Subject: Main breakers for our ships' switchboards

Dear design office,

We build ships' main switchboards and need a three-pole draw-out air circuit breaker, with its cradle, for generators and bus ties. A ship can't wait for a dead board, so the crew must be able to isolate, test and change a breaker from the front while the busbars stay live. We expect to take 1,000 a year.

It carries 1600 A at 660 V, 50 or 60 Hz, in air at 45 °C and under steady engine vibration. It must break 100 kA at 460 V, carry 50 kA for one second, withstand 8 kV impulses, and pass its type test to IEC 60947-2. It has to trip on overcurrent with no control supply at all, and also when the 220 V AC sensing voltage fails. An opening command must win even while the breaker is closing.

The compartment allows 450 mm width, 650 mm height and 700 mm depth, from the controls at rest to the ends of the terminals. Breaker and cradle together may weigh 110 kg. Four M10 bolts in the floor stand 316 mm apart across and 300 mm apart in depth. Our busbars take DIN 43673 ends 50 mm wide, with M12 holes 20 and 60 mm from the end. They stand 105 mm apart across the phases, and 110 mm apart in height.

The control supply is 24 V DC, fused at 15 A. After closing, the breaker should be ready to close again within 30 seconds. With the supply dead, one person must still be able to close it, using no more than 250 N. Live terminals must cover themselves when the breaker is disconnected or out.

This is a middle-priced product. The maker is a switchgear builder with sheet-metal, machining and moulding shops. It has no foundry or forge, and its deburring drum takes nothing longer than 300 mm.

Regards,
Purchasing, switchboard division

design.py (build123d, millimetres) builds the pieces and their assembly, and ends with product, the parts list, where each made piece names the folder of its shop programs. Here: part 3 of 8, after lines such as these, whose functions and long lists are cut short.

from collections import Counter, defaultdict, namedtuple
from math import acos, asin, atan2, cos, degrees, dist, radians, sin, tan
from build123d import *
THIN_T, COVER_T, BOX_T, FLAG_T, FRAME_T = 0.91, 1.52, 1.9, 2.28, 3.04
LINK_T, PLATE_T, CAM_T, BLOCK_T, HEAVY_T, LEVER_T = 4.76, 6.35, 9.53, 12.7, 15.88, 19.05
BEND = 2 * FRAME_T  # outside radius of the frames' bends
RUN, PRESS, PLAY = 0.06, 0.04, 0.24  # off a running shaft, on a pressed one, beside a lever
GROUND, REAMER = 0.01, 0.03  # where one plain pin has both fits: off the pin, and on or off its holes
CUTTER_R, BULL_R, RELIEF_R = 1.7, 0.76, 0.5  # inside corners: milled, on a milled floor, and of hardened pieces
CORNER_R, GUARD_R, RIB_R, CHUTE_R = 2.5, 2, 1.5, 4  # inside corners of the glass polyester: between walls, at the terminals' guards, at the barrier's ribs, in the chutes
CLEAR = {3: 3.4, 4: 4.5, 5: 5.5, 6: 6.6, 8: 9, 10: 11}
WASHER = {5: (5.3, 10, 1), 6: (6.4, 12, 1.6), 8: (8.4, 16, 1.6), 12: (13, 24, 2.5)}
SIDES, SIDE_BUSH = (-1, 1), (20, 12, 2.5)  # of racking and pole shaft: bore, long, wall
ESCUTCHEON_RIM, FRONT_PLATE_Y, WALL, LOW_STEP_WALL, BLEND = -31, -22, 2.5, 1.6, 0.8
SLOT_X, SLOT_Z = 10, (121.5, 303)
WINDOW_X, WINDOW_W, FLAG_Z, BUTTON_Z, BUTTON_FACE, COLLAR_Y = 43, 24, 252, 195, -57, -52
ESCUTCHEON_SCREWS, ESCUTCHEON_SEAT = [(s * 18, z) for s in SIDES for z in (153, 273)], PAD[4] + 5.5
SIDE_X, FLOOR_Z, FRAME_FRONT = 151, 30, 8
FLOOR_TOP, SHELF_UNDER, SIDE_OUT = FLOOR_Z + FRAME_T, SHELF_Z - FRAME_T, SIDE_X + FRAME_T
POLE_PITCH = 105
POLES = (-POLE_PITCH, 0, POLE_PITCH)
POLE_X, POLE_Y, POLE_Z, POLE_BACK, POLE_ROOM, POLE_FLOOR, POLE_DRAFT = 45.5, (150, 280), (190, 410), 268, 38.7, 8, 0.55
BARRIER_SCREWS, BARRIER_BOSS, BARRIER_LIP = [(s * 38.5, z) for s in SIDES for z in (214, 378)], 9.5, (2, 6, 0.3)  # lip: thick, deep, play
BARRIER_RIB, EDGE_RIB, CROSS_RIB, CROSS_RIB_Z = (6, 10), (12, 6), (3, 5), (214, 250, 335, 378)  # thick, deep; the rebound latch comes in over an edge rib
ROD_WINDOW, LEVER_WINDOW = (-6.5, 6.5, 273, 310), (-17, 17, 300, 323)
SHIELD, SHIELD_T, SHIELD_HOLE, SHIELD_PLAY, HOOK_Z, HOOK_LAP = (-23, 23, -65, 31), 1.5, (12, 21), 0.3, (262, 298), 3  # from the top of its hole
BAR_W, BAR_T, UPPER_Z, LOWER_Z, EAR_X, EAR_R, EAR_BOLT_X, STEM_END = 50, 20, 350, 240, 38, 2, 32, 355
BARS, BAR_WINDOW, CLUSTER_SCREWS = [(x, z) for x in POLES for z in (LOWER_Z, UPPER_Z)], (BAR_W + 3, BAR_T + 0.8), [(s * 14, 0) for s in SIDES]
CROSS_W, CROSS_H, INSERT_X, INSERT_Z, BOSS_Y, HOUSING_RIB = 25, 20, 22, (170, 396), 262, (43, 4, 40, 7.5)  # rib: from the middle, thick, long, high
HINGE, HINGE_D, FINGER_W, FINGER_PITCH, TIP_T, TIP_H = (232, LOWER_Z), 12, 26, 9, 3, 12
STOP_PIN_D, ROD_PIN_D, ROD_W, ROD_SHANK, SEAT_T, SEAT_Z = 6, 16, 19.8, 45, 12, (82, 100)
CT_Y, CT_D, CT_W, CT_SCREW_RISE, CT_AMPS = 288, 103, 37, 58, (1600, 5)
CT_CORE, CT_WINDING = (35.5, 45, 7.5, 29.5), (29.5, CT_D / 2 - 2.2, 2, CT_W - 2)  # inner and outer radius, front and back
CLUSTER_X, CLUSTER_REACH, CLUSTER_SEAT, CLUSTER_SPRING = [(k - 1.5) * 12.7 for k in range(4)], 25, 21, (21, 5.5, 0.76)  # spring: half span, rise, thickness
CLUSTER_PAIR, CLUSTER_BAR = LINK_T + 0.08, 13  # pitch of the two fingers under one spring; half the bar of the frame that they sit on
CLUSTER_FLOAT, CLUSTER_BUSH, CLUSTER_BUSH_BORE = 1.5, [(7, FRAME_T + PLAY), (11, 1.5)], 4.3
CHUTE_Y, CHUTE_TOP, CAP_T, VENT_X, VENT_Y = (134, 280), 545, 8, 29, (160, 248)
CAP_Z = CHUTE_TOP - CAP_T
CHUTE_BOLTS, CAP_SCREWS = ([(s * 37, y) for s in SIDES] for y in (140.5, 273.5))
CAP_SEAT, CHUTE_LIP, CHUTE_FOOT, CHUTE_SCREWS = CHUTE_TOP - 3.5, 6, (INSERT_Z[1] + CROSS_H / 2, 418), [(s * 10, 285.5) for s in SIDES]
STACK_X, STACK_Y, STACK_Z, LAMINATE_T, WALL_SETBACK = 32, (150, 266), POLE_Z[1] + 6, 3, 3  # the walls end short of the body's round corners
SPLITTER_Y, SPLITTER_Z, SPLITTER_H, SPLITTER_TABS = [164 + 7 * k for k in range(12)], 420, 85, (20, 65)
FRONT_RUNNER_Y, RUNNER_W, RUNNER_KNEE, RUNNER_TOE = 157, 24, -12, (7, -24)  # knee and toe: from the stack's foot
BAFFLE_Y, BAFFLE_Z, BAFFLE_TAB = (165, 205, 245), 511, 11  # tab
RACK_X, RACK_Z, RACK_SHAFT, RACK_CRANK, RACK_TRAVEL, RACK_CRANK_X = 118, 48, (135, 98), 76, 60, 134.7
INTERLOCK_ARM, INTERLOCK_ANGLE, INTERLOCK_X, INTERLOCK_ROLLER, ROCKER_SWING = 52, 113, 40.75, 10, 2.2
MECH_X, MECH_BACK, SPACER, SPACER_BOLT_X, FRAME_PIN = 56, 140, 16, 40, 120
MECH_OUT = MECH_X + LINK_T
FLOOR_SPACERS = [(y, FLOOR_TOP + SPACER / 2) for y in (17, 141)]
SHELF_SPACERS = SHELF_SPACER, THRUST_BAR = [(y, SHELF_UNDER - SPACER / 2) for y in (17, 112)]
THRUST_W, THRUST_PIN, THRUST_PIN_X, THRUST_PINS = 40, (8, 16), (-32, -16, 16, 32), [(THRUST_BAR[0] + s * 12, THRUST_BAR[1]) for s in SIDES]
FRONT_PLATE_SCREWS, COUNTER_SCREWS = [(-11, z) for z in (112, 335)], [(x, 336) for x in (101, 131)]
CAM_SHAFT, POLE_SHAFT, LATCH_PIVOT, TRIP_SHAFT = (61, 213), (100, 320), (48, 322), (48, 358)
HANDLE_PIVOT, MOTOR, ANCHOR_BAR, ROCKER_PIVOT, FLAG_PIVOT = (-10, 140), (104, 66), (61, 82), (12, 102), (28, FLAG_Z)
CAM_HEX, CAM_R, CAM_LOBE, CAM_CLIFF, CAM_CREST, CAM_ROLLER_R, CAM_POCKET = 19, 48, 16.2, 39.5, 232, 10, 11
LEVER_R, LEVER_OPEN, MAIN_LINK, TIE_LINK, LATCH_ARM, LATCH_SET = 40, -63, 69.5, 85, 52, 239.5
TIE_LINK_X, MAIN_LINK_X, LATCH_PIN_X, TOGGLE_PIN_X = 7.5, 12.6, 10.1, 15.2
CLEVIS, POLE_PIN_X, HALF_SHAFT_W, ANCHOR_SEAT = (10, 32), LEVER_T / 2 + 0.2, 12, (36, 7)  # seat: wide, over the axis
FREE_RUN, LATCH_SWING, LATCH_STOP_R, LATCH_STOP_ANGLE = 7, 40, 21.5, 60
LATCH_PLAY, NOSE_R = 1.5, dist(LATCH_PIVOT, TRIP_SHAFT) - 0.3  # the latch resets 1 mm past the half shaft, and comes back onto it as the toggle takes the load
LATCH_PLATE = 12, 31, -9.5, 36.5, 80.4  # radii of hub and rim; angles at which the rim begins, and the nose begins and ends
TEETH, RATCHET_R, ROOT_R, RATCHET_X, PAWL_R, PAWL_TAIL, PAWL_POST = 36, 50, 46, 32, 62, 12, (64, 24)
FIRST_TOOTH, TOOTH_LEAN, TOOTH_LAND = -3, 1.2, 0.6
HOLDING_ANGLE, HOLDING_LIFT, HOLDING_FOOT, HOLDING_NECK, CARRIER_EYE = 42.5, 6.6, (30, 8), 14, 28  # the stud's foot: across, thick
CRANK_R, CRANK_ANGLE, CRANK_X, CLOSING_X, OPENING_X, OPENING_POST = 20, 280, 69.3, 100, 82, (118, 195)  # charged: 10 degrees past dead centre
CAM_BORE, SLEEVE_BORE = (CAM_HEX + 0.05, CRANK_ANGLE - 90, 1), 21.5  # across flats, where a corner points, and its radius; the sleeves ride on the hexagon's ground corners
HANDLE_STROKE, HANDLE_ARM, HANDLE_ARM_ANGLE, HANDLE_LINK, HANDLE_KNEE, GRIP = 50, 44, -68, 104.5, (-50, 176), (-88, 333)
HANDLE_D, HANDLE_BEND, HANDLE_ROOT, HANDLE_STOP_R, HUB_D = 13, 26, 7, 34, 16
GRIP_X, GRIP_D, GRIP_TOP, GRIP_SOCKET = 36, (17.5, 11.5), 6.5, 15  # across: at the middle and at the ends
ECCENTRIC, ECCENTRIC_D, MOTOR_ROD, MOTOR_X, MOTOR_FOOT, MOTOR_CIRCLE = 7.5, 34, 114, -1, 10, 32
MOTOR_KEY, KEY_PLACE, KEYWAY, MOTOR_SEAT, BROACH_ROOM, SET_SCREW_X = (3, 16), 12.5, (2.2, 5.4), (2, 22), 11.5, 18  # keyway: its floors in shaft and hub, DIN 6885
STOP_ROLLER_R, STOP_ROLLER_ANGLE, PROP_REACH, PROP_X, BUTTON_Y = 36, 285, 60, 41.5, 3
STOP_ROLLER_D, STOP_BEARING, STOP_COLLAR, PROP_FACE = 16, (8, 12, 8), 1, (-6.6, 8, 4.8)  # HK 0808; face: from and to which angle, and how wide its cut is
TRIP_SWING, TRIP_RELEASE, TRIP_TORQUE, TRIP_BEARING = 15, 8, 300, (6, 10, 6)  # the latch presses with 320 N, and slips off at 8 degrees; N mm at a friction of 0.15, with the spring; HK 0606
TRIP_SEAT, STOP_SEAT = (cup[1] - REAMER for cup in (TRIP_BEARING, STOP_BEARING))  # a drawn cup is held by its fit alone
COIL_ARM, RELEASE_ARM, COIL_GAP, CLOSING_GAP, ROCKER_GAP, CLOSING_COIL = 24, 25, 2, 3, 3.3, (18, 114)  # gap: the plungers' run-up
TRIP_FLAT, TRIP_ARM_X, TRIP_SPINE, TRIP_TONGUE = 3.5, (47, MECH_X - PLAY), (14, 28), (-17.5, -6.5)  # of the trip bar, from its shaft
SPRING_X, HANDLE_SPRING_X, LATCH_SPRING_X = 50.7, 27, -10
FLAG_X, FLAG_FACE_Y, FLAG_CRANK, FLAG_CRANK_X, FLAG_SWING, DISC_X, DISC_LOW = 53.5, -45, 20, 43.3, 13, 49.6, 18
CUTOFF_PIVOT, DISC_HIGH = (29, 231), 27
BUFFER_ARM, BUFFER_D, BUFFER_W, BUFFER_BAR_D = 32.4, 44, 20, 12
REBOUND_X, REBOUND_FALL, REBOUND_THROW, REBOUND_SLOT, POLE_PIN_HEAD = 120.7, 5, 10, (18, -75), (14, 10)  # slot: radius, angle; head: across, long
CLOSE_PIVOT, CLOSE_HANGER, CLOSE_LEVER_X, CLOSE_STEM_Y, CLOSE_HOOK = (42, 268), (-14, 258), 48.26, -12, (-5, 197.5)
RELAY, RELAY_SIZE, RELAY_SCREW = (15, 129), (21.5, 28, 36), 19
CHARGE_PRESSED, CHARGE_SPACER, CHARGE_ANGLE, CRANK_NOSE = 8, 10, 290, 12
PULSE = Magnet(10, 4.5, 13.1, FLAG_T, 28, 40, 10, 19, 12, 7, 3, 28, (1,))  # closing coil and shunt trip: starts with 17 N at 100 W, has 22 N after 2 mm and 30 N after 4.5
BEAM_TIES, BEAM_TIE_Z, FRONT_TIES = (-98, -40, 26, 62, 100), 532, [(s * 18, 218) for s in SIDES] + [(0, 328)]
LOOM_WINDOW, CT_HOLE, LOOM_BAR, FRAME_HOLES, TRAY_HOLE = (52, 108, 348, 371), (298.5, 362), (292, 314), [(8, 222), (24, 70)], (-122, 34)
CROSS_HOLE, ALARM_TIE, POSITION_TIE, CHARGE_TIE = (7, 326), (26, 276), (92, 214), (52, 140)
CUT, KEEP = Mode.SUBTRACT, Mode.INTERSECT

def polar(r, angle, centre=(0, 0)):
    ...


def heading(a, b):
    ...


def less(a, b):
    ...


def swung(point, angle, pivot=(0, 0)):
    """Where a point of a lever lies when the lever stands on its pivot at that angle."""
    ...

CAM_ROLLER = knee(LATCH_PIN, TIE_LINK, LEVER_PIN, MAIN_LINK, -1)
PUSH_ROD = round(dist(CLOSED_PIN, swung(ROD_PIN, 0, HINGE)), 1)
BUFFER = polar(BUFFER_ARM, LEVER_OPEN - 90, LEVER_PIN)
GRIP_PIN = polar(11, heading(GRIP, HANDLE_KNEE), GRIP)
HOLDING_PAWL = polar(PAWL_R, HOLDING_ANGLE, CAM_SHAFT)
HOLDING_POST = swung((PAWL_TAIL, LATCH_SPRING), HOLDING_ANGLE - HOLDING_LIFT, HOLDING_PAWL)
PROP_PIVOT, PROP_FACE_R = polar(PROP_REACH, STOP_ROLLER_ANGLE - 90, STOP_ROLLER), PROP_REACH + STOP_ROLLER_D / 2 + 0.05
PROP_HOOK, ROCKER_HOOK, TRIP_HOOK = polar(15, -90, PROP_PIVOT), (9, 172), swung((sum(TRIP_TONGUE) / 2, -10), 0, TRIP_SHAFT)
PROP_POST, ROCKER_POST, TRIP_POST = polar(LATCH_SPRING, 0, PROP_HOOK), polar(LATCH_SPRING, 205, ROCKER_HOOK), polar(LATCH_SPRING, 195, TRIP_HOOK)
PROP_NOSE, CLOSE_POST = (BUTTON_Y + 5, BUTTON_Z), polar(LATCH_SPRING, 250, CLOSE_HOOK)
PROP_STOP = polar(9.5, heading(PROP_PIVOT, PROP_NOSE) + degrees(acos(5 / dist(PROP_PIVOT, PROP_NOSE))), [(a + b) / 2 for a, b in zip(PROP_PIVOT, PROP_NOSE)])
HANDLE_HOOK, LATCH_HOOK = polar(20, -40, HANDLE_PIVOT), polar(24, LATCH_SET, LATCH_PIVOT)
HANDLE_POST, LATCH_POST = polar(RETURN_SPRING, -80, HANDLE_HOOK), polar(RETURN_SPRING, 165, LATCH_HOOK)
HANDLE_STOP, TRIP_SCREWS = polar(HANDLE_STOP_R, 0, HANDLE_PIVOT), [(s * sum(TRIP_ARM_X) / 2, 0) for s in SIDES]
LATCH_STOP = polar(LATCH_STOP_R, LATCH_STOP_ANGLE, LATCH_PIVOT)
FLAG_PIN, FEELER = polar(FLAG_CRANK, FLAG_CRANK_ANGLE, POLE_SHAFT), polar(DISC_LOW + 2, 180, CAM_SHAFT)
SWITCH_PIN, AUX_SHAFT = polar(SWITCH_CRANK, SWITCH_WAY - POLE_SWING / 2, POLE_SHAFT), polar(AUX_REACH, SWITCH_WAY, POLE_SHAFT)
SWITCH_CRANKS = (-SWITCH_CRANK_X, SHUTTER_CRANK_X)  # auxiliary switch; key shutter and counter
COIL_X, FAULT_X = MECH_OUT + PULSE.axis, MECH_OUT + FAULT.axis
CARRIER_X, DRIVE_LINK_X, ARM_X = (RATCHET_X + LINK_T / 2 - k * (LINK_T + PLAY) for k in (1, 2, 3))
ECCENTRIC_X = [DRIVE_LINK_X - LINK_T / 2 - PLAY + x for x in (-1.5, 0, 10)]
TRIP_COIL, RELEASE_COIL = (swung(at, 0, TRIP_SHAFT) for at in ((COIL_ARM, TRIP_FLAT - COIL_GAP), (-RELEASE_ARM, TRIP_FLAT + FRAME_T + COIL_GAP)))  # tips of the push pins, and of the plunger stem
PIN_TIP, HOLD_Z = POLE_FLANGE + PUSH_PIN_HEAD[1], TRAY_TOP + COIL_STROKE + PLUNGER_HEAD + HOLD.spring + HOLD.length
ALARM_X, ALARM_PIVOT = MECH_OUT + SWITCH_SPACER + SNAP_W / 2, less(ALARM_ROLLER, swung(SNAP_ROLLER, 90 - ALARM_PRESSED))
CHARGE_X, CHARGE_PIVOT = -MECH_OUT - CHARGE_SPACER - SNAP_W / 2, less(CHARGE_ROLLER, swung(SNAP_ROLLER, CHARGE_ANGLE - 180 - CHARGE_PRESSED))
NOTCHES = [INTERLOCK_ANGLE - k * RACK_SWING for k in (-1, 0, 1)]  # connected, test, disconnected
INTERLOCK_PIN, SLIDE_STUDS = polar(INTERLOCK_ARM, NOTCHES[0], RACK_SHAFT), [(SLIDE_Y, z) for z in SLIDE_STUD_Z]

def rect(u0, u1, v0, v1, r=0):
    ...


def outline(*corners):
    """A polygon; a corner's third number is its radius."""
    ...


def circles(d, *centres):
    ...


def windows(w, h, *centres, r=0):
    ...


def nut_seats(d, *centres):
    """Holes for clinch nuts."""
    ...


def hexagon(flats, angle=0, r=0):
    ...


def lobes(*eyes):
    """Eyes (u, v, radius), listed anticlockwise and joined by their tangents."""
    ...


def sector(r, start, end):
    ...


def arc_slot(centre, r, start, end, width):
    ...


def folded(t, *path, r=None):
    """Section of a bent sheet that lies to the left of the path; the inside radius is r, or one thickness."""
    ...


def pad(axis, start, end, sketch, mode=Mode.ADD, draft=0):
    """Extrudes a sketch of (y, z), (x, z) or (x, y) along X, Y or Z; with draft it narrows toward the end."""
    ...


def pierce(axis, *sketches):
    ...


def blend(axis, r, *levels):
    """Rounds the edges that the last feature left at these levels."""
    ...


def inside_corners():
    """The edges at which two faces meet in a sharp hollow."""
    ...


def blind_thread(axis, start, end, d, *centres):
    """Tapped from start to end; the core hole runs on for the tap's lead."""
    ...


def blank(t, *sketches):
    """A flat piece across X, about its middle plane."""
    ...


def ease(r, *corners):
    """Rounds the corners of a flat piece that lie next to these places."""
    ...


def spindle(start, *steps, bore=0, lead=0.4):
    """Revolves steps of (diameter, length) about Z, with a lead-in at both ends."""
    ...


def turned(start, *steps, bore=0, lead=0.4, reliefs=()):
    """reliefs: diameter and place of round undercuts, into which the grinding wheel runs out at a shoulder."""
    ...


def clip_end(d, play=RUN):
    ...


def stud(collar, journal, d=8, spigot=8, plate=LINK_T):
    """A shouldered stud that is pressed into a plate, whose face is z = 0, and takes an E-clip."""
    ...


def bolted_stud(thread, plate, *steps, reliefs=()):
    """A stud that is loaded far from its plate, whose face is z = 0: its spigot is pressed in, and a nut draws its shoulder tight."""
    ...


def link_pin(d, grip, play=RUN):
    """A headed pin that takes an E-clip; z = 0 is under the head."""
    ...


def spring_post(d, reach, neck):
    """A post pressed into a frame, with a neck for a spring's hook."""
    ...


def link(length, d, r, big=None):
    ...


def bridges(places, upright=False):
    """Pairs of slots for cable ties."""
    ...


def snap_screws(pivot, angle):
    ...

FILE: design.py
def pole_pin(d):
    """Kept in by the walls of the pole housing."""
    return turned(0.4 - POLE_ROOM, (d, 2 * POLE_ROOM - 0.8))


def make_hinge_pin():
    return pole_pin(HINGE_D - GROUND)


def make_rod_pin():
    """An outer rod's 13.7 kN at 220 kA peak bend it with 565 MPa."""
    return pole_pin(ROD_PIN_D - GROUND)


def make_finger_stop():
    return pole_pin(STOP_PIN_D + PRESS)


def make_push_rod():
    with BuildPart() as p:
        blank(CAM_T, lobes((0, 0, ROD_W / 2), (ROD_SHANK, 0, ROD_W / 2)), lobes((ROD_SHANK, 0, ROD_W / 2), (PUSH_ROD, 0, 12)))
        pierce("X", circles(10.1), circles(ROD_PIN_D + 0.1, (PUSH_ROD, 0)))
    return p.part


def tabbed(low, high, wide, *places):
    """A laminate between the side plates, with tabs into their slots; its shoulders stand back for the router's radius."""
    x, r = SIDE_X - 0.7, 1.2
    right = [(x, low), *[corner for at in places for corner in ((x, at - wide / 2, r), (SIDE_OUT, at - wide / 2), (SIDE_OUT, at + wide / 2), (x, at + wide / 2, r))], (x, high)]
    return outline(*right, *[(-u, *rest) for u, *rest in right[::-1]])


def hook_cores():
    """The mould's pins that form the shields' hooks from the front; the shields always cover their openings."""
    wide = HOOK_LAP + SHIELD_PLAY
    with BuildPart() as p:
        pad("Y", POLE_Y[0] - LAMINATE_T, POLE_Y[0] + SHIELD_T + SHIELD_PLAY,
            windows(wide, HOOK_Z[1] - HOOK_Z[0], *[(x + s * (SHIELD[1] + SHIELD_PLAY - wide / 2), sum(HOOK_Z) / 2) for x in POLES for s in SIDES]), draft=1)
    return p.part


def make_pole_barrier():
    """Screwed to the three housings, whose rims lie between its lips; with its ribs it holds 2 bar."""
    (rim, back), (bottom, top), (thick, deep, play) = POLE_Y, POLE_Z, BARRIER_LIP
    face, screws = rim - LAMINATE_T, [(pole + x, z) for pole in POLES for x, z in BARRIER_SCREWS]
    wider, narrower = ((y - rim) * tan(radians(POLE_DRAFT)) for y in (POLE_BACK, back))
    inner, outer, floor = POLE_ROOM + wider - play, POLE_X - narrower + play, bottom + POLE_FLOOR - wider + play
    with BuildSketch() as lip:
        add(rect(-inner, inner, floor, top - CHUTE_LIP - 0.5, 4))
        add(rect(thick - inner, inner - thick, floor + thick, top, 4 - thick), mode=CUT)
        add(circles(BARRIER_BOSS + 2 * CORNER_R, *BARRIER_SCREWS), mode=CUT)
    with BuildPart() as p:
        pad("Y", rim, face, rect(-SIDE_OUT, SIDE_OUT, bottom - RIB_R, top + RIB_R))
        for (x, low), (_, high) in zip(screws[::2], screws[1::2]):
            wide, tall = EDGE_RIB if abs(x) > POLE_PITCH else BARRIER_RIB
            pad("Y", face, face - tall, lobes((x, low, wide / 2), (x, high, wide / 2)), draft=1)
        pad("Y", face, face - BARRIER_RIB[1], circles(BARRIER_BOSS, *screws), draft=1)
        pad("Y", face, face - CROSS_RIB[1], windows(2 * screws[-1][0], CROSS_RIB[0], *[(0, z) for z in CROSS_RIB_Z]), draft=1)
        fillet(inside_corners().filter_by_position(Axis.Y, face - 1, rim), RIB_R)
        pad("Y", rim, face - 2 * BARRIER_RIB[1], rect(0.7 - SIDE_X, SIDE_X - 0.7, bottom, top, 2), KEEP, draft=1)
        for x in POLES:
            pad("Y", rim, rim + deep, Pos(x, 0) * lip.sketch, draft=1)
        pad("Y", rim, rim + deep, windows(thick, top - bottom - 2, *[(s * x, sum(POLE_Z) / 2) for s in SIDES for x in (outer + thick / 2, POLE_PITCH - outer - thick / 2)], r=0.5), draft=1)
        fillet(inside_corners().group_by(Axis.Y)[-1], BLEND)
        for x in POLES:
            pad("Y", rim, rim + SHIELD_T + SHIELD_PLAY + thick, windows(2 * HOOK_LAP, HOOK_Z[1] - HOOK_Z[0] - 1, *[(x + s * (SHIELD[1] + SHIELD_PLAY), sum(HOOK_Z) / 2) for s in SIDES]), draft=1)
        pad("Y", face - BARRIER_RIB[1], rim, circles(3.9, *screws), CUT, draft=-0.6)
        for x in POLES:
            for window in (ROD_WINDOW, LEVER_WINDOW):
                pad("Y", face, rim, Pos(x, 0) * rect(*window, 1.5), CUT, draft=1)
        add(hook_cores(), mode=CUT)
    return p.part


def make_rod_shield():
    """Rides on a push rod behind the barrier's window, and the arc's pressure lays it on the barrier; z = 0 is the top of its hole."""
    with BuildPart() as p:
        pad("Y", 0, SHIELD_T, rect(*SHIELD, 2))
        pierce("Y", windows(*SHIELD_HOLE, (0, -SHIELD_HOLE[1] / 2), r=1.2))
    return p.part


def make_ct_case():
    """A ring-shaped cup along z that rides on the lower conductor."""
    with BuildPart() as p:
        pad("Z", 0, CT_W, circles(CT_D), draft=0.6)
        pad("Z", 0, 2, lobes((0, -30, 12), (0, -CT_SCREW_RISE, 6)))
        pad("Z", 0, POLE_Y[1] - CT_Y, circles(9, (0, -CT_SCREW_RISE)), draft=1)
        blend("Z", BLEND, 0)
        revolve(Plane.XZ * outline((29.4, 2, BLEND), (CT_D / 2 - 2.1, 2, BLEND), (CT_D / 2 - 1.75, CT_W), (29.05, CT_W)), Axis.Z, mode=CUT)
        pad("Z", CT_W, 2, circles(55.4), CUT, draft=0.6)
        blend("Z", 0.5, 2)
        pad("Z", CT_W, CT_W - 10, windows(9, 6, (0, -CT_D / 2)), CUT, draft=1)  # notch for the leads
        pierce("Z", windows(BAR_W + 1, BAR_T + 1, r=1), circles(CLEAR[4], (0, -CT_SCREW_RISE)))
    return p.part


def make_ct_core():
    """209 mm2 under 320 turns give 25 V, which follow a fault to 28 kA, the end of the instantaneous trip's range."""
    inner, outer, front, back = CT_CORE
    return turned(front, (2 * outer, back - front), bore=2 * inner, lead=0)


def make_ct_winding():
    with BuildPart() as p:
        revolve(Plane.XZ * rect(*CT_WINDING, 3), Axis.Z)
        revolve(Plane.XZ * rect(*CT_CORE), Axis.Z, mode=CUT)
        pad("Z", CT_CORE[3], CT_W, circles(2, *[polar(40, 3 * s - 90) for s in SIDES]), CUT)  # the leads' ways out
    return p.part


def make_ct_potting():
    with BuildPart() as p:
        revolve(Plane.XZ * outline((29.07, CT_WINDING[3]), (CT_D / 2 - 1.77, CT_WINDING[3]), (CT_D / 2 - 1.75, CT_W), (29.05, CT_W)), Axis.Z)
    return p.part


def make_cluster_frame():
    """Floats on two bushes, so that both rows of fingers follow a stab that lies 2.5 too high or too low."""
    top = CLUSTER_SEAT + CLUSTER_SPRING[1]
    with BuildPart() as p:
        pad("Y", 0, FRAME_T, windows(56, 2 * top + 10, r=3))
        pierce("Y", windows(10, top - CLUSTER_BAR, *[(x, s * (top + CLUSTER_BAR) / 2) for x in CLUSTER_X for s in SIDES]))
        pierce("Y", *[lobes(*[(x, s * CLUSTER_FLOAT, CLUSTER_BUSH[0][0] / 2 + 0.2) for s in SIDES]) for x, _ in CLUSTER_SCREWS])
    return p.part


def make_cluster_bush():
    return turned(0, *CLUSTER_BUSH, bore=CLUSTER_BUSH_BORE, lead=0.2)


def make_cluster_finger():
    lip, belly = CLUSTER_SPRING[0] + 0.6, CLUSTER_BAR - 1.7
    half = [(1.7, CLUSTER_BAR + 0.3), (1.7, belly), (CLUSTER_REACH + 3, belly), (CLUSTER_REACH + 4, 20), (CLUSTER_REACH, CLUSTER_SEAT + 2, 2), (lip, CLUSTER_SEAT + 2), (lip, CLUSTER_SEAT)]
    with BuildPart() as p:
        blank(LINK_T, outline(*half, *[(-y, *rest) for y, *rest in half[::-1]]), circles(12, *[(s * CLUSTER_REACH, BAR_T / 2 + 6) for s in SIDES]))
    return p.part


def make_cluster_spring():
    """Drawn as it sits on a pair of fingers, which it presses with 40 N at each end."""
    half, rise, t = CLUSTER_SPRING
    with BuildPart() as p:
        blank(9.6, folded(t, (-half, CLUSTER_SEAT), (-2.5, CLUSTER_SEAT + rise - t), (2.5, CLUSTER_SEAT + rise - t), (half, CLUSTER_SEAT), r=4))
    return p.part


# Arc chutes

def make_chute_body():
    """Bolted down at both ends, with a lip in the pole housing; its short foot lets it be lifted past the control tongue."""
    bottom, room = POLE_Z[1], STACK_X + LAMINATE_T + 0.2
    with BuildPart() as p:
        pad("Z", bottom, CAP_Z, rect(-POLE_X, POLE_X, *CHUTE_Y, 2.5), draft=0.55)
        for level, root in zip(CHUTE_FOOT, (0.3, -5)):
            pad("Z", bottom, level, rect(-24, 24, CHUTE_Y[1] + root, CHUTE_SCREWS[0][1] + 6, 3), draft=1)
        pad("Z", bottom, bottom - CHUTE_LIP, rect(0.4 - POLE_ROOM, POLE_ROOM - 0.4, POLE_Y[0] + 0.4, BOSS_Y - 0.4, 3), draft=1)
        pad("Z", STACK_Z, CAP_Z, rect(-room, room, STACK_Y[0] - 0.3, STACK_Y[1] + 0.3, CHUTE_R), CUT, draft=-0.55)
        pad("Z", STACK_Z, bottom - CHUTE_LIP, rect(-30, 30, STACK_Y[0] + 4, BOSS_Y - 4, 3), CUT, draft=1)
        for x, y in CHUTE_BOLTS:
            pad("Z", bottom, CAP_Z, lobes((x, y, CLEAR[6] / 2), (x, y - 20, CLEAR[6] / 2)), CUT, draft=-0.55)  # open to the front, round the long bolts
        pad("Z", CAP_Z, CAP_Z - 13, circles(2.8, *CAP_SCREWS), CUT)
        pad("Z", *CHUTE_FOOT, circles(CLEAR[5], *CHUTE_SCREWS), CUT, draft=-1)
    return p.part


def make_chute_cap():
    with BuildPart() as p:
        pad("Z", CAP_Z, CHUTE_TOP, rect(-POLE_X - 1, POLE_X + 1, *CHUTE_Y, 4), draft=2)
        fillet(p.edges().group_by(Axis.Z)[-1], 1.5)
        pad("Z", CHUTE_TOP, CAP_Z, rect(-VENT_X, VENT_X, *VENT_Y, 1.5), CUT, draft=2)
        for seat in (circles(7.6, *CAP_SCREWS), windows(26, 26, *[(x + s * 6.5, y - 6.5) for s, (x, y) in zip(SIDES, CHUTE_BOLTS)], r=6.5)):
            pad("Z", CHUTE_TOP, CAP_SEAT, seat, CUT, draft=2)
        for holes in (circles(3.9, *CAP_SCREWS), circles(CLEAR[6], *CHUTE_BOLTS)):
            pad("Z", CAP_Z, CAP_SEAT, holes, CUT, draft=-1)
    return p.part


def make_chute_wall():
    with BuildPart() as p:
        blank(LAMINATE_T, rect(STACK_Y[0] + WALL_SETBACK, STACK_Y[1] - WALL_SETBACK, STACK_Z, CAP_Z - 0.1, 2))
        pierce("X", windows(BOX_T + 0.15, 13.3, *[(y, SPLITTER_Z + z) for y in (FRONT_RUNNER_Y, *SPLITTER_Y) for z in SPLITTER_TABS], r=0.9),
               windows(LAMINATE_T + 0.15, 13.3, *[(y, BAFFLE_Z + BAFFLE_TAB) for y in BAFFLE_Y], r=0.9))
    return p.part


def make_splitter():
    with BuildPart() as p:
        for sketch in (outline((-STACK_X, 0, 1), (-22, 0, 2), (-3, 36), (-3, 48, 2.5), (3, 48, 2.5), (3, 36), (22, 0, 2), (STACK_X, 0, 1), (STACK_X, SPLITTER_H, 1), (-STACK_X, SPLITTER_H, 1)),
                       windows(2 * (STACK_X + LAMINATE_T), 12, *[(0, z) for z in SPLITTER_TABS])):
            pad("Y", -BOX_T / 2, BOX_T / 2, sketch)
    return p.part


def make_front_runner():
    """First plate of the stack; its toe takes the arc over from the horn of the open arcing finger."""
    foot = SPLITTER_TABS[0] - 12
    with BuildPart() as p:
        for sketch in (rect(-STACK_X, STACK_X, foot, SPLITTER_H, 1), windows(2 * (STACK_X + LAMINATE_T), 12, *[(0, z) for z in SPLITTER_TABS])):
            pad("Y", -BOX_T / 2, BOX_T / 2, sketch)
        blank(RUNNER_W, folded(BOX_T, (-BOX_T / 2, foot), (-BOX_T / 2, RUNNER_KNEE), RUNNER_TOE, r=5))
    return p.part


def make_baffle():
    with BuildPart() as p:
        for sketch in (rect(-STACK_X, STACK_X, 0, CAP_Z - BAFFLE_Z - 0.1), windows(2 * (STACK_X + LAMINATE_T), 12, (0, BAFFLE_TAB))):
            pad("Y", -LAMINATE_T / 2, LAMINATE_T / 2, sketch)
        pierce("Y", rect(-1.6, 1.6, 16, 30))
    return p.part


def make_divider():
    front, back, low = VENT_Y[0] + 0.6, VENT_Y[1] - 0.6, CAP_Z - 0.1
    with BuildPart() as p:
        blank(LAMINATE_T, outline((front - 8, BAFFLE_Z + 8), (back + 8, BAFFLE_Z + 8), (back + 8, low), (back, low), (back, CHUTE_TOP - 1, 1), (front, CHUTE_TOP - 1, 1), (front, low), (front - 8, low)))
        pierce("X", windows(3.2, 16, *[(y, BAFFLE_Z + 8) for y in BAFFLE_Y]))
    return p.part


# Operating mechanism

def solenoid_screws(tip, angle):
    """Of a solenoid that lies that way from the tip of its pin."""
    return [swung((PIN_TIP - z, y), angle, tip) for y, z in yoke_screws(PULSE)]


def mechanism_frame(side):
    nose, heel = FRONT_PLATE_Y + 2, MECH_BACK + 10
    with BuildPart() as p:
        blank(LINK_T, outline((FRAME_FRONT, FLOOR_TOP), (heel, FLOOR_TOP), (heel, 55, 5), (MECH_BACK, 70, 5), (MECH_BACK, SHELF_UNDER, 4), (FRAME_FRONT, SHELF_UNDER),
                              (FRAME_FRONT, 348, 3), (nose, 348, 3), (nose, 94, 3), (FRAME_FRONT, 90, 3)))
        pierce("X", circles(22, CAM_SHAFT), circles(25, POLE_SHAFT), circles(20, ANCHOR_BAR), circles(12, HANDLE_PIVOT, BUFFER), circles(10 - REAMER, LATCH_PIVOT), circles(TRIP_SEAT, TRIP_SHAFT),
               circles(8 - REAMER, LATCH_STOP), circles(8, OPENING_POST), circles(6, FLAG_PIVOT), circles(5, *FRONT_PLATE_SCREWS), circles(CLEAR[6], *FLOOR_SPACERS, *SHELF_SPACERS),
               circles(THRUST_PIN[0], *THRUST_PINS), circles(CLEAR[3], *solenoid_screws(TRIP_COIL, -90)), circles(12, CROSS_HOLE), lobes((*RACK_SHAFT, 11), (MECH_BACK + 10, RACK_SHAFT[1], 11)))
        pierce("X", Pos(*TRIP_SHAFT) * rect(TRIP_SPINE[0] - 5, TRIP_SPINE[1] + 2, TRIP_FLAT, 25, 1.5))  # the trip bar rests on this notch's floor
        if side < 0:
            pierce("X", circles(45, MOTOR), circles(8, PROP_PIVOT, HOLDING_PAWL, CLOSE_PIVOT), circles(4, PROP_POST, HOLDING_POST, PROP_STOP, CLOSE_POST), circles(6, LATCH_POST), circles(12, *FRAME_HOLES),
                   circles(CLEAR[3], *solenoid_screws(CLOSING_COIL, 0)), circles(3, *snap_screws(CHARGE_PIVOT, CHARGE_ANGLE - 180), *[polar(s * RELAY_SCREW, 90, RELAY) for s in SIDES]),
                   circles(CLEAR[5], *[polar(s * 5, 90, CHARGE_TIE) for s in SIDES]))
        else:
            pierce("X", circles(22, MOTOR), circles(14, INTERLOCK_PIN), circles(8, ROCKER_PIVOT), circles(10, HANDLE_STOP), circles(4, ROCKER_POST, TRIP_POST, HANDLE_POST),
                   circles(3, *snap_screws(CUTOFF_PIVOT, 0), *snap_screws(ALARM_PIVOT, 90)), circles(CLEAR[5], *[polar(s * 5, 90, ALARM_TIE) for s in SIDES]))
    return p.part


def make_mechanism_frame_left():
    return mechanism_frame(-1)

def make_mechanism_frame_right():
    return mechanism_frame(1)


def make_frame_spacer():
    with BuildPart() as p:
        Box(2 * MECH_X, SPACER, SPACER)
        pierce("Z", circles(6, (-SPACER_BOLT_X, 0), (0, 0), (SPACER_BOLT_X, 0)))
        for s in SIDES:
            blind_thread("X", s * MECH_X, s * (MECH_X - 9), 6)
    return p.part


def make_thrust_bar():
    """Pinned to both frames and to the shelf: it sets the mechanism's place before the poles, and passes on 13.5 kN of their thrust at 220 kA peak."""
    d, length = THRUST_PIN
    with BuildPart() as p:
        Box(2 * MECH_X, THRUST_W, SPACER)
        pierce("Z", circles(6), circles(d, *[(x, 0) for x in THRUST_PIN_X]))
        for s in SIDES:
            blind_thread("X", s * MECH_X, s * (MECH_X - 9), 6)
            pad("X", s * MECH_X, s * (MECH_X - length + 2), circles(d, *[less(at, THRUST_BAR) for at in THRUST_PINS]), CUT)
    return p.part


def make_front_plate():
    outer, face, top = MECH_OUT + BOX_T, FRONT_PLATE_Y - BOX_T, 354
    with BuildPart() as p:
        pad("Z", 98, 348, folded(BOX_T, (-outer, -3), (-outer, face), (outer, face), (outer, -3)))
        pad("X", 2 - MECH_OUT, MECH_OUT - 2, folded(BOX_T, (6, top), (face, top), (face, 346)))
        pierce("X", circles(CLEAR[5], *FRONT_PLATE_SCREWS))
        pierce("Y", rect(-SLOT_X, SLOT_X, 90, 208, 2), rect(-SLOT_X, SLOT_X, 228, SLOT_Z[1], 2), circles(6.3, *[(s * WINDOW_X, BUTTON_Z) for s in SIDES]), nut_seats(4, *ESCUTCHEON_SCREWS), bridges(FRONT_TIES))
        pad("Y", face, face + 3 * BOX_T, windows(2 * (outer - WINDOW_X + 14), 62, *[(s * outer, FLAG_Z) for s in SIDES], r=2), CUT)  # the flags' windows run through the bends
    return p.part


def make_guide_pin():
    return turned(0, (5, 27))


def make_cam_shaft():
    """Its flats are ground, so that the broached cam, ratchets and discs slide on with little backlash."""
    flat, end = MECH_X - 3.2, CRANK_X + BLOCK_T
    with BuildPart() as p:
        pad("X", -end, end, circles(16 - RUN))
        chamfer(p.edges().filter_by(GeomType.CIRCLE), 0.5)
        pad("X", -flat, flat, hexagon(CAM_HEX, 90))
        pad("X", -end, end, circles(SLEEVE_BORE - RUN), KEEP)
        pierce("Z", circles(5, *[(s * (CRANK_X + BLOCK_T / 2), 0) for s in SIDES]))
    return p.part


def make_closing_cam(stock=0):
    """The roller resets into the pocket under the cliff, close to the flank, which takes it up before the shaft has gathered speed; stock: left on the dwell for grinding."""
    centre, flank = polar(CAM_LOBE, CAM_CREST), CAM_R - CAM_LOBE
    pocket = polar(flank + CAM_POCKET, heading(centre, less(CAM_ROLLER, CAM_SHAFT)), centre)
    with BuildPart() as p:
        blank(CAM_T, sector(CAM_R + stock, CAM_CLIFF, CAM_CREST), circles(2 * flank, centre))
        ease(CAM_ROLLER_R + 2, polar(CAM_R - 2 * CAM_LOBE, CAM_CLIFF))
        pierce("X", hexagon(*CAM_BORE), lobes((*pocket, CAM_POCKET), (*swung((CAM_R - 6, -CAM_ROLLER_R), CAM_CLIFF), CAM_ROLLER_R - 0.5)))
    return p.part


def make_ratchet():
    """Four teeth are left out, so that the driving pawls idle once they have pushed the cranks 8 degrees past dead centre."""
    faces = [FIRST_TOOTH + k * 360 / TEETH for k in range(TEETH - 4)]
    teeth = [at for a in faces for at in (polar(ROOT_R, a), polar(RATCHET_R, a + TOOTH_LEAN), polar(RATCHET_R, a + TOOTH_LEAN + TOOTH_LAND))]
    with BuildPart() as p:
        with BuildSketch(Plane.YZ):
            with BuildLine():
                last = polar(ROOT_R, faces[-1] + 360 / TEETH)
                Polyline(*teeth, last)
                RadiusArc(last, teeth[0], -ROOT_R)
            make_face()
            fillet([vertices().sort_by_distance((*polar(ROOT_R, a), 0))[0] for a in faces], RELIEF_R)
        extrude(amount=PLATE_T / 2, both=True)
        pierce("X", hexagon(*CAM_BORE), circles(8, polar(STOP_ROLLER_R, STOP_ROLLER_ANGLE)))
    return p.part


def make_charge_disc():
    """Its notch lets the charge flag, and on the other side the motor's switch, drop when the springs are charged."""
    with BuildPart() as p:
        blank(FRAME_T, circles(2 * DISC_LOW), sector(DISC_HIGH, 187.5, 420), circles(40, polar(7, 60)))
        pierce("X", hexagon(*CAM_BORE))
    return p.part


def make_inner_sleeve():
    journal = LINK_T + 2 * PLAY
    return turned(CAM_T / 2, (26, RATCHET_X - CAM_T / 2 - journal - 3), (33, 3), (CARRIER_EYE - RUN, journal), bore=SLEEVE_BORE)


def make_outer_sleeve():
    return turned(RATCHET_X + PLATE_T, (28, DISC_X - RATCHET_X - PLATE_T), bore=SLEEVE_BORE)


def make_stop_roller_stud():
    spigot, journal = 8 + PRESS, STOP_BEARING[0] - GROUND
    return turned(-PLATE_T, (spigot, PLATE_T), (14, STOP_COLLAR), (journal, STOP_BEARING[2] + 2 * PLAY), *clip_end(8, GROUND), reliefs=[(spigot, -RELIEF_R), (journal, STOP_COLLAR + RELIEF_R)])


def make_stop_roller():
    """Runs on needles, so that the closing coil can draw the prop from under the charged springs."""
    return turned(0, (STOP_ROLLER_D, STOP_BEARING[2]), bore=STOP_SEAT)


def make_spring_crank():
    with BuildPart() as p:
        blank(BLOCK_T, lobes((0, 0, 14), (CRANK_R, 0, CRANK_NOSE)))
        pierce("X", circles(16), circles(12, (CRANK_R, 0)))
        pierce("Z", circles(5))
    return p.part


def make_crank_stud():
    return turned(-BLOCK_T, (12 + PRESS, BLOCK_T), (14 - RUN, CLOSING_X + 13.2 - CRANK_X - BLOCK_T), (20, 2.5))


def make_crank_spacer():
    return turned(0, (20, CLOSING_X - 13.2 - CRANK_X - BLOCK_T), bore=14)


def make_spring_head():
    with BuildPart() as p:
        spindle(-26, (23, 10), (34, 4), (26, 23))
        pierce("X", circles(14))
        pad("Z", -26, -10, circles(12), CUT)
    return p.part


def make_guide_rod():
    return turned(-158, (12 - 2 * RUN, 132), (12 + PRESS, 15))


def make_spring_cup():
    return turned(ANCHOR_SEAT[1], (34, 3), (23, 10), bore=12.5)


def make_anchor_bar():
    end = CLOSING_X + 16
    with BuildPart() as p:
        pad("X", -end, end, circles(20 - RUN))
        chamfer(p.edges().filter_by(GeomType.CIRCLE), 0.5)
        pierce("Y", windows(ANCHOR_SEAT[0], 10, *[(s * CLOSING_X, ANCHOR_SEAT[1] + 5) for s in SIDES]))
        pierce("Z", circles(12, *[(s * CLOSING_X, 0) for s in SIDES]))
    return p.part


def make_pawl_carrier():
    with BuildPart() as p:
        blank(LINK_T, lobes((0, 0, 20), (PAWL_R, 0, 8.5), (*PAWL_POST, 5)))
        pierce("X", circles(CARRIER_EYE), circles(8, (PAWL_R, 0)), circles(4, PAWL_POST))
    return p.part


def make_pawl():
    """Its pivot lies 16 degrees outside the line of the tooth's thrust, so the load draws it into the root."""
    tip, crest = (less(polar(r, 20), (PAWL_R, 0)) for r in (ROOT_R - 0.2, RATCHET_R + 3))
    with BuildPart() as p:
        blank(PLATE_T, lobes((0, 0, 7.5), (PAWL_TAIL, 0, 4.5)), outline(tip, (-11, 8), (-6.5, -2), (4, 6), crest))
        ease(RELIEF_R + 0.1, tip)
        pierce("X", circles(8), circles(4, (PAWL_TAIL, 0)))
    return p.part


def make_pawl_pin():
    return link_pin(8, 2 * LINK_T + PLATE_T + 4 * PLAY)


def make_pawl_stud():
    """Its wide foot takes the blow into the frame when the cam shaft, having overrun in closing, falls back onto the holding pawl."""
    journal, collar = 8 - RUN, MECH_X - RATCHET_X - PLATE_T - PLAY
    foot = HOLDING_FOOT[1]
    stud = bolted_stud(6, LINK_T, HOLDING_FOOT, (HOLDING_NECK, collar - foot), (journal, PLATE_T + 2 * PLAY), *clip_end(8), reliefs=[(8 + PRESS, -RELIEF_R), (journal, collar + RELIEF_R)])
    with BuildPart() as p:
        add(stud)
        chamfer(edges().filter_by(GeomType.CIRCLE).sort_by_distance((0, 0, foot))[0], 2)
    return p.part


def make_handle():
    bend, top = less(HANDLE_KNEE, HANDLE_PIVOT), less(GRIP, HANDLE_PIVOT)
    with BuildPart() as p:
        with BuildLine(Plane.YZ) as path:
            FilletPolyline(polar(HANDLE_ROOT, heading((0, 0), bend)), bend, top, radius=HANDLE_BEND)
        with BuildSketch(Plane(path.line @ 0, z_dir=path.line % 0)):
            Circle(HANDLE_D / 2)
        sweep()
        pierce("X", circles(3, less(GRIP_PIN, HANDLE_PIVOT)))
    return p.part


def grip_moulding():
    """The bar lies along x and tapers from below; the socket points down."""
    with BuildPart() as p:
        for x, d in ((0, GRIP_D[0]), (GRIP_X, GRIP_D[1])):
            with BuildSketch(Plane.YZ.offset(x)):
                add(circles(d, (0, GRIP_TOP - d / 2)))
        loft()
        fillet(p.edges().sort_by(Axis.X)[-1], 2.5)
        mirror(about=Plane.YZ)
        pad("Z", -2, -GRIP_SOCKET, circles(HANDLE_D + 4))
        pad("Z", 0, -GRIP_SOCKET, circles(HANDLE_D + 0.05), CUT, draft=-0.55)
    return p.part


def make_grip():
    with BuildPart() as p:
        add(grip_moulding())
        pierce("X", circles(3.1, (0, -dist(GRIP, GRIP_PIN))))
    return p.part


def make_handle_hub():
    """Along x; the handle's socket points to +y."""
    with BuildPart() as p:
        blank(2 * (MECH_X - PLAY), circles(HUB_D))
        blank(20, circles(23))
        pierce("X", circles(12.1))
        pad("Y", HANDLE_ROOT, 12, circles(HANDLE_D), CUT)
    return p.part


def make_handle_arm():
    with BuildPart() as p:
        blank(LINK_T, lobes((0, 0, 11.5), (HANDLE_ARM, 0, 8.5)))
        pierce("X", circles(HUB_D), circles(8, (HANDLE_ARM, 0)))
    return p.part


def make_stop_arm():
    with BuildPart() as p:
        blank(LINK_T, lobes((0, 0, 11.5), (*polar(HANDLE_STOP_R, -HANDLE_STROKE), 10), (*polar(HANDLE_STOP_R, -HANDLE_STROKE / 2), 10), (HANDLE_STOP_R, 0, 10)))
        pierce("X", circles(HUB_D), circles(4, less(HANDLE_HOOK, HANDLE_PIVOT)), arc_slot((0, 0), HANDLE_STOP_R, 0.3 - HANDLE_STROKE, -0.3, 8.4))
    return p.part


def make_handle_stop():
    """Takes the hand's 200 N, six times over, at both ends of the stroke."""
    return bolted_stud(8, LINK_T, (14, MECH_X - ARM_X - LINK_T / 2 - 2 * PLAY), (8, LINK_T + 2))


def make_handle_link():
    return link(HANDLE_LINK, 8, 8)


def make_arm_pin():
    return link_pin(8, 2 * LINK_T + 3 * PLAY)


def make_motor_rod():
    return link(MOTOR_ROD, 8, 7.5, big=ECCENTRIC_D)


def motor_screws():
    return [polar(MOTOR_CIRCLE / 2, 45 + 90 * k) for k in range(4)]


def make_motor_block():
    foot = FLOOR_TOP - MOTOR[1]
    with BuildPart() as p:
        pad("X", 0, HEAVY_T, outline((-18, foot), (18, foot), (18, -22, 4), (22, -16, 4), (22, 22, 12), (-22, 22, 12), (-22, -16, 4), (-18, -22, 4)))
        pad("X", 0, 2.7, circles(25.1), CUT)
        blind_thread("Z", foot, foot + 12, 6, *[(HEAVY_T / 2, s * MOTOR_FOOT) for s in SIDES])
        pierce("X", circles(22), circles(CLEAR[4], *motor_screws()))
    return p.part


def make_eccentric(keyed=True):
    """Runs in two bushes, which keep the rod's thrust off the motor's shaft; x = 0 is the machine's middle.
    The pawl's offset load presses the rod against the flange; the other way the seat is wider than the rod can float."""
    flange, seat, end = ECCENTRIC_X
    with BuildPart() as p:
        pad("X", 2, 68, circles(16 - RUN))
        pad("X", MOTOR_X + HEAVY_T + PLAY, MECH_X - 3 - PLAY, circles(18))
        pad("X", seat, end, circles(ECCENTRIC_D - RUN, (0, -ECCENTRIC)))
        pad("X", flange, seat, circles(ECCENTRIC_D + 4, (0, -ECCENTRIC)))
        pad("X", *MOTOR_SEAT, circles(8 + REAMER), CUT)
        pad("X", MOTOR_SEAT[1], 68, circles(BROACH_ROOM), CUT)
        if keyed:
            pad("X", *MOTOR_SEAT, rect(0, KEYWAY[1], -MOTOR_KEY[0] / 2, MOTOR_KEY[0] / 2), CUT)
            pad("Z", 0, 10, circles(4, (SET_SCREW_X, 0)), CUT)
    return p.part


def make_motor():
    with BuildPart() as p:
        spindle(-119, (13.4, 2), (41.8, 67), (42, 50), (25, 2.5))
        pad("Z", -8, 0, circles(4, *motor_screws()), CUT)
        pad("Z", -8, 3, circles(8.2), CUT)
        pad("Z", -123, -116, windows(3.8, 0.5, (0, -13.8), (0, 13.8)))
    return p.part


def make_motor_shaft():
    wide, long = MOTOR_KEY
    with BuildPart() as p:
        spindle(-8, (8, 30))
        pad("Y", *KEYWAY, lobes(*[(0, KEY_PLACE + s * (long - wide) / 2, wide / 2) for s in SIDES]), CUT)
    return p.part


def make_prop(stock=0):
    """The hook holds the stop roller on a face that is concentric with the pivot; the close tongue pushes the upper arm, the closing coil the lower. stock: left on that face for milling."""
    face, root, tilt, (start, end, cut) = PROP_FACE_R, -STOP_ROLLER_D / 2 - 1.5, STOP_ROLLER_ANGLE - 270, PROP_FACE
    hook = [(0, -9), (45, -20), (face + 8, -20), (face + 8, -3), (face + 3, 2), (face - cut / 2, 2), (face - cut / 2, root), (42, root), (0, 9)]
    button, tail = less(PROP_NOSE, PROP_PIVOT), less((CLOSING_COIL[0] - CLOSING_GAP - 5, CLOSING_COIL[1]), PROP_PIVOT)
    with BuildPart() as p:
        blank(LINK_T, outline(*[swung(at, tilt) for at in hook]), lobes((0, 0, 10), (*button, 5)), lobes((0, 0, 10), (*tail, 5)))
        pierce("X", circles(8), circles(4, less(PROP_HOOK, PROP_PIVOT)), arc_slot((0, 0), face - cut / 2 - stock, tilt + start, tilt + end, cut))
    return p.part


def make_lever_stud():
    return stud(MECH_X - PROP_X - LINK_T - PLAY, LINK_T + 2 * PLAY)


def make_close_lever():
    """The closing pole shaft presses its tail down, and so lifts the close tongue."""
    hanger, way = less(CLOSE_HANGER, CLOSE_PIVOT), heading(CLOSE_PIVOT, FLAG_PIN)
    with BuildPart() as p:
        blank(FRAME_T, lobes((0, 0, 9), (*hanger, 6.5)), outline(*[swung(at, way) + at[2:] for at in ((0, -2), (0, -8.5), (64, -8.5, 3), (64, -2))]))
        pierce("X", circles(8), circles(6, hanger))
    return p.part


def make_close_tongue():
    """Its foot passes the button's push to the prop only while the poles are open. On a button that is held in it comes to rest on the stem, so the breaker can't pump."""
    (y, z), toe, sole, top = CLOSE_HANGER, BUTTON_Y - 0.2, BUTTON_Z - 3, BUTTON_Z + 8
    with BuildPart() as p:
        blank(LINK_T, circles(14, CLOSE_HANGER), outline((CLOSE_STEM_Y + 0.2, sole, 0.5), (toe, sole, 1.5), (toe, top, 2), (y + 4, top, 3), (y + 4, z), (y - 4, z), (y - 4, top + 6, 3),
                                                        (FRONT_PLATE_Y, top + 1, 1), (FRONT_PLATE_Y, top - 4, 1), (CLOSE_STEM_Y + 0.2, top - 4, 0.5)))
        pierce("X", circles(8, CLOSE_HANGER), circles(4, CLOSE_HOOK))
    return p.part


def make_close_lever_stud():
    return stud(MECH_X - CLOSE_LEVER_X - FRAME_T - PLAY, FRAME_T + 2 * PLAY)


def make_tongue_stud():
    return stud(CLOSE_LEVER_X - PROP_X - LINK_T - PLAY, LINK_T + 2 * PLAY, spigot=6, plate=FRAME_T)


def make_trip_rocker():
    """The racking shaft's roller holds its tail down, and so the breaker tripped, except in the three notches."""
    foot, button, nose, shaft = (less(at, ROCKER_PIVOT) for at in ((8.5, 125), (BUTTON_Y + 7, BUTTON_Z + 8), (TRIP_SHAFT[0] + TRIP_TONGUE[0] - ROCKER_GAP - 4.5, 335), RACK_SHAFT))
    centre, r = swung(shaft, ROCKER_SWING), INTERLOCK_ROLLER / 2
    track = INTERLOCK_ARM - r - 7
    with BuildPart() as p:
        blank(LINK_T, lobes((0, 0, 8), (*foot, 6)), lobes((*foot, 6), (*button, 6)), lobes((*button, 6), (*nose, 4.5)))
        blank(LINK_T, lobes((0, 0, 8), (*polar(track, 150, centre), 6)), arc_slot(centre, track, 88, 152, 14))
        pierce("X", *[outline(*[swung(at, a, shaft) + at[2:] for at in ((INTERLOCK_ARM - 1.24 * r, 0, r), (INTERLOCK_ARM + 0.8, -10), (INTERLOCK_ARM + 0.8, 10))]) for a in NOTCHES])
        pierce("X", circles(8), circles(4, less(ROCKER_HOOK, ROCKER_PIVOT)))
    return p.part


def make_trip_shaft():
    (journal, _, width), shoulder = TRIP_BEARING, MECH_X - 1
    with BuildPart() as p:
        blank(2 * (MECH_X + width + 1), circles(journal - 2 * GROUND))
        chamfer(p.edges().filter_by(GeomType.CIRCLE), 0.5)
        blank(2 * shoulder, circles(10))
        fillet([edge for edge in p.edges().filter_by(GeomType.CIRCLE).filter_by_position(Axis.X, -MECH_X, MECH_X) if edge.radius < journal / 2], BULL_R)
        extrude(Plane.XZ.rotated((-TRIP_SWING, 0, 0)) * rect(-HALF_SHAFT_W / 2, HALF_SHAFT_W / 2, -8, 0, BULL_R), amount=8, both=True, mode=CUT)  # the half shaft that the latch bears on
        pierce("Y", *[rect(s * (TRIP_ARM_X[0] - BULL_R), s * MECH_X + s * width, TRIP_FLAT, 8, BULL_R) for s in SIDES])  # seats of the trip bar
        pierce("Z", circles(3, *TRIP_SCREWS))
    return p.part


def make_trip_bar():
    """Every release works on it: shunt and overcurrent coil lift its ends, the undervoltage plunger strikes its long arm, the rocker pushes its tongue."""
    (front, back), (inner, outer), end, top = TRIP_SPINE, TRIP_ARM_X, COIL_X + 4.5, TRIP_FLAT + FRAME_T
    with BuildPart() as p:
        pad("Z", TRIP_FLAT, top, outline((FAULT_X + 4.5, front, 2), (FAULT_X + 4.5, back, 2), (-end, back, 2), (-end, -RELEASE_ARM - 5, 2), (9 - end, -RELEASE_ARM - 5, 2), (9 - end, front, 2),
                                         (-outer, front, 2), (-outer, -5, 2), (-inner, -5, 2), (-inner, front, 2),
                                         (inner, front, 2), (inner, TRIP_TONGUE[0]), (outer, TRIP_TONGUE[0], 2), (outer, front, 2)))
        pad("Y", *TRIP_TONGUE, folded(FRAME_T, (inner + 1, top), (inner - BEND, top), (inner - BEND, -25)))
        pierce("Z", circles(CLEAR[3], *TRIP_SCREWS))
        pierce("X", circles(4, less(TRIP_HOOK, TRIP_SHAFT)))
    return p.part


def make_trip_latch(stock=0):
    """stock: left on the nose for milling."""
    hub, rim, foot, heel, face = LATCH_PLATE
    with BuildPart() as p:
        blank(CAM_T, lobes((0, 0, hub), (*polar(LATCH_ARM, LATCH_SET), 8.8)), sector(NOSE_R + stock, heel, face), sector(rim, foot, heel + 2),
              outline((0, 0), polar(rim - 2, face), (*polar(LATCH_STOP_R, face + 12), 10)))
        ease(3, polar(hub, foot), polar(hub, face + 12))
        ease(2, polar(rim, heel), polar(rim - 2, face))
        ease(8, polar(rim, foot))
        pierce("X", circles(10 + RUN), circles(10, polar(LATCH_ARM, LATCH_SET)), circles(4, less(LATCH_HOOK, LATCH_PIVOT)),
               arc_slot((0, 0), LATCH_STOP_R, LATCH_STOP_ANGLE - LATCH_SWING + 0.4, LATCH_STOP_ANGLE - 0.4, 8.4))
    return p.part


def make_latch_spacer():
    return turned(CAM_T / 2 + 0.1, (14, MECH_X - CAM_T / 2 - 0.1), bore=10.1)


def make_latch_post():
    return spring_post(8, MECH_X + LATCH_SPRING_X, 2.8)


def make_opening_post():
    return spring_post(10, OPENING_X - MECH_OUT, 7)


def make_tie_link():
    return link(TIE_LINK, 10 - REAMER, 9.5)


def make_main_link():
    return link(MAIN_LINK, 10 + REAMER, 9.5)


def make_cam_roller():
    return turned(-CAM_T / 2, (2 * CAM_ROLLER_R, CAM_T), bore=10 + REAMER)


def make_latch_link_pin():
    return link_pin(10, 2 * LATCH_PIN_X)


def make_toggle_pin():
    return link_pin(10, 2 * TOGGLE_PIN_X, GROUND)


def make_outer_pole_pin():
    """Its long head meets the rebound latch; beyond its clip it has a neck for the opening spring."""
    return turned(-POLE_PIN_HEAD[1], POLE_PIN_HEAD, (10 - RUN, 2 * POLE_PIN_X), clip_end(10)[0], (10 - RUN, POLE_PITCH - OPENING_X - POLE_PIN_X - 2.55), (7, 3), (9, 1.5),
                  reliefs=[(10 - RUN, RELIEF_R)])


def make_pole_shaft():
    """Runs in both frames and both side plates, so that every lever lies between two bushes: 370 MPa at 220 kA peak."""
    with BuildPart() as p:
        blank(2 * SIDE_OUT + 4, circles(20 - RUN))
        pierce("Z", circles(6, *[(x, 0) for x in POLES]), circles(4, *[(x, 0) for x in (-FLAG_CRANK_X, FLAG_CRANK_X, *SWITCH_CRANKS)]))
    return p.part


def make_pole_lever():
    with BuildPart() as p:
        blank(LEVER_T, lobes((0, 0, 16), (LEVER_R, 0, 10)))
        pierce("X", circles(20), circles(10 - REAMER, (LEVER_R, 0)))
        pierce("Z", circles(6), windows(*CLEVIS, (0, LEVER_R)))
    return p.part


def small_crank(at):
    pin = swung(less(at, POLE_SHAFT), -LEVER_OPEN)
    with BuildPart() as p:
        blank(CAM_T, lobes((0, 0, 16), (*pin, 5)))
        pierce("X", circles(20), circles(4, pin))
        pierce("Z", circles(4))
    return p.part


def make_flag_crank():
    return small_crank(FLAG_PIN)


def make_switch_crank():
    return small_crank(SWITCH_PIN)


def make_buffer_bar():
    """Bolted to the side plate, with its tip in the mechanism's frame; the left one is the rebound latch's pivot too."""
    collar = SIDE_X - REBOUND_X - LINK_T / 2 - PLAY
    return bolted_stud(6, FRAME_T, (16, collar), (BUFFER_BAR_D - RUN, SIDE_X - MECH_X - collar))


def make_buffer():
    """Two of them, 28 cm3 each, take the 12.5 J of the opening poles in 5 mm."""
    return turned(REBOUND_X - LINK_T / 2 - PLAY - BUFFER_W - WASHER[12][2], (BUFFER_D, BUFFER_W), bore=BUFFER_BAR_D, lead=0)
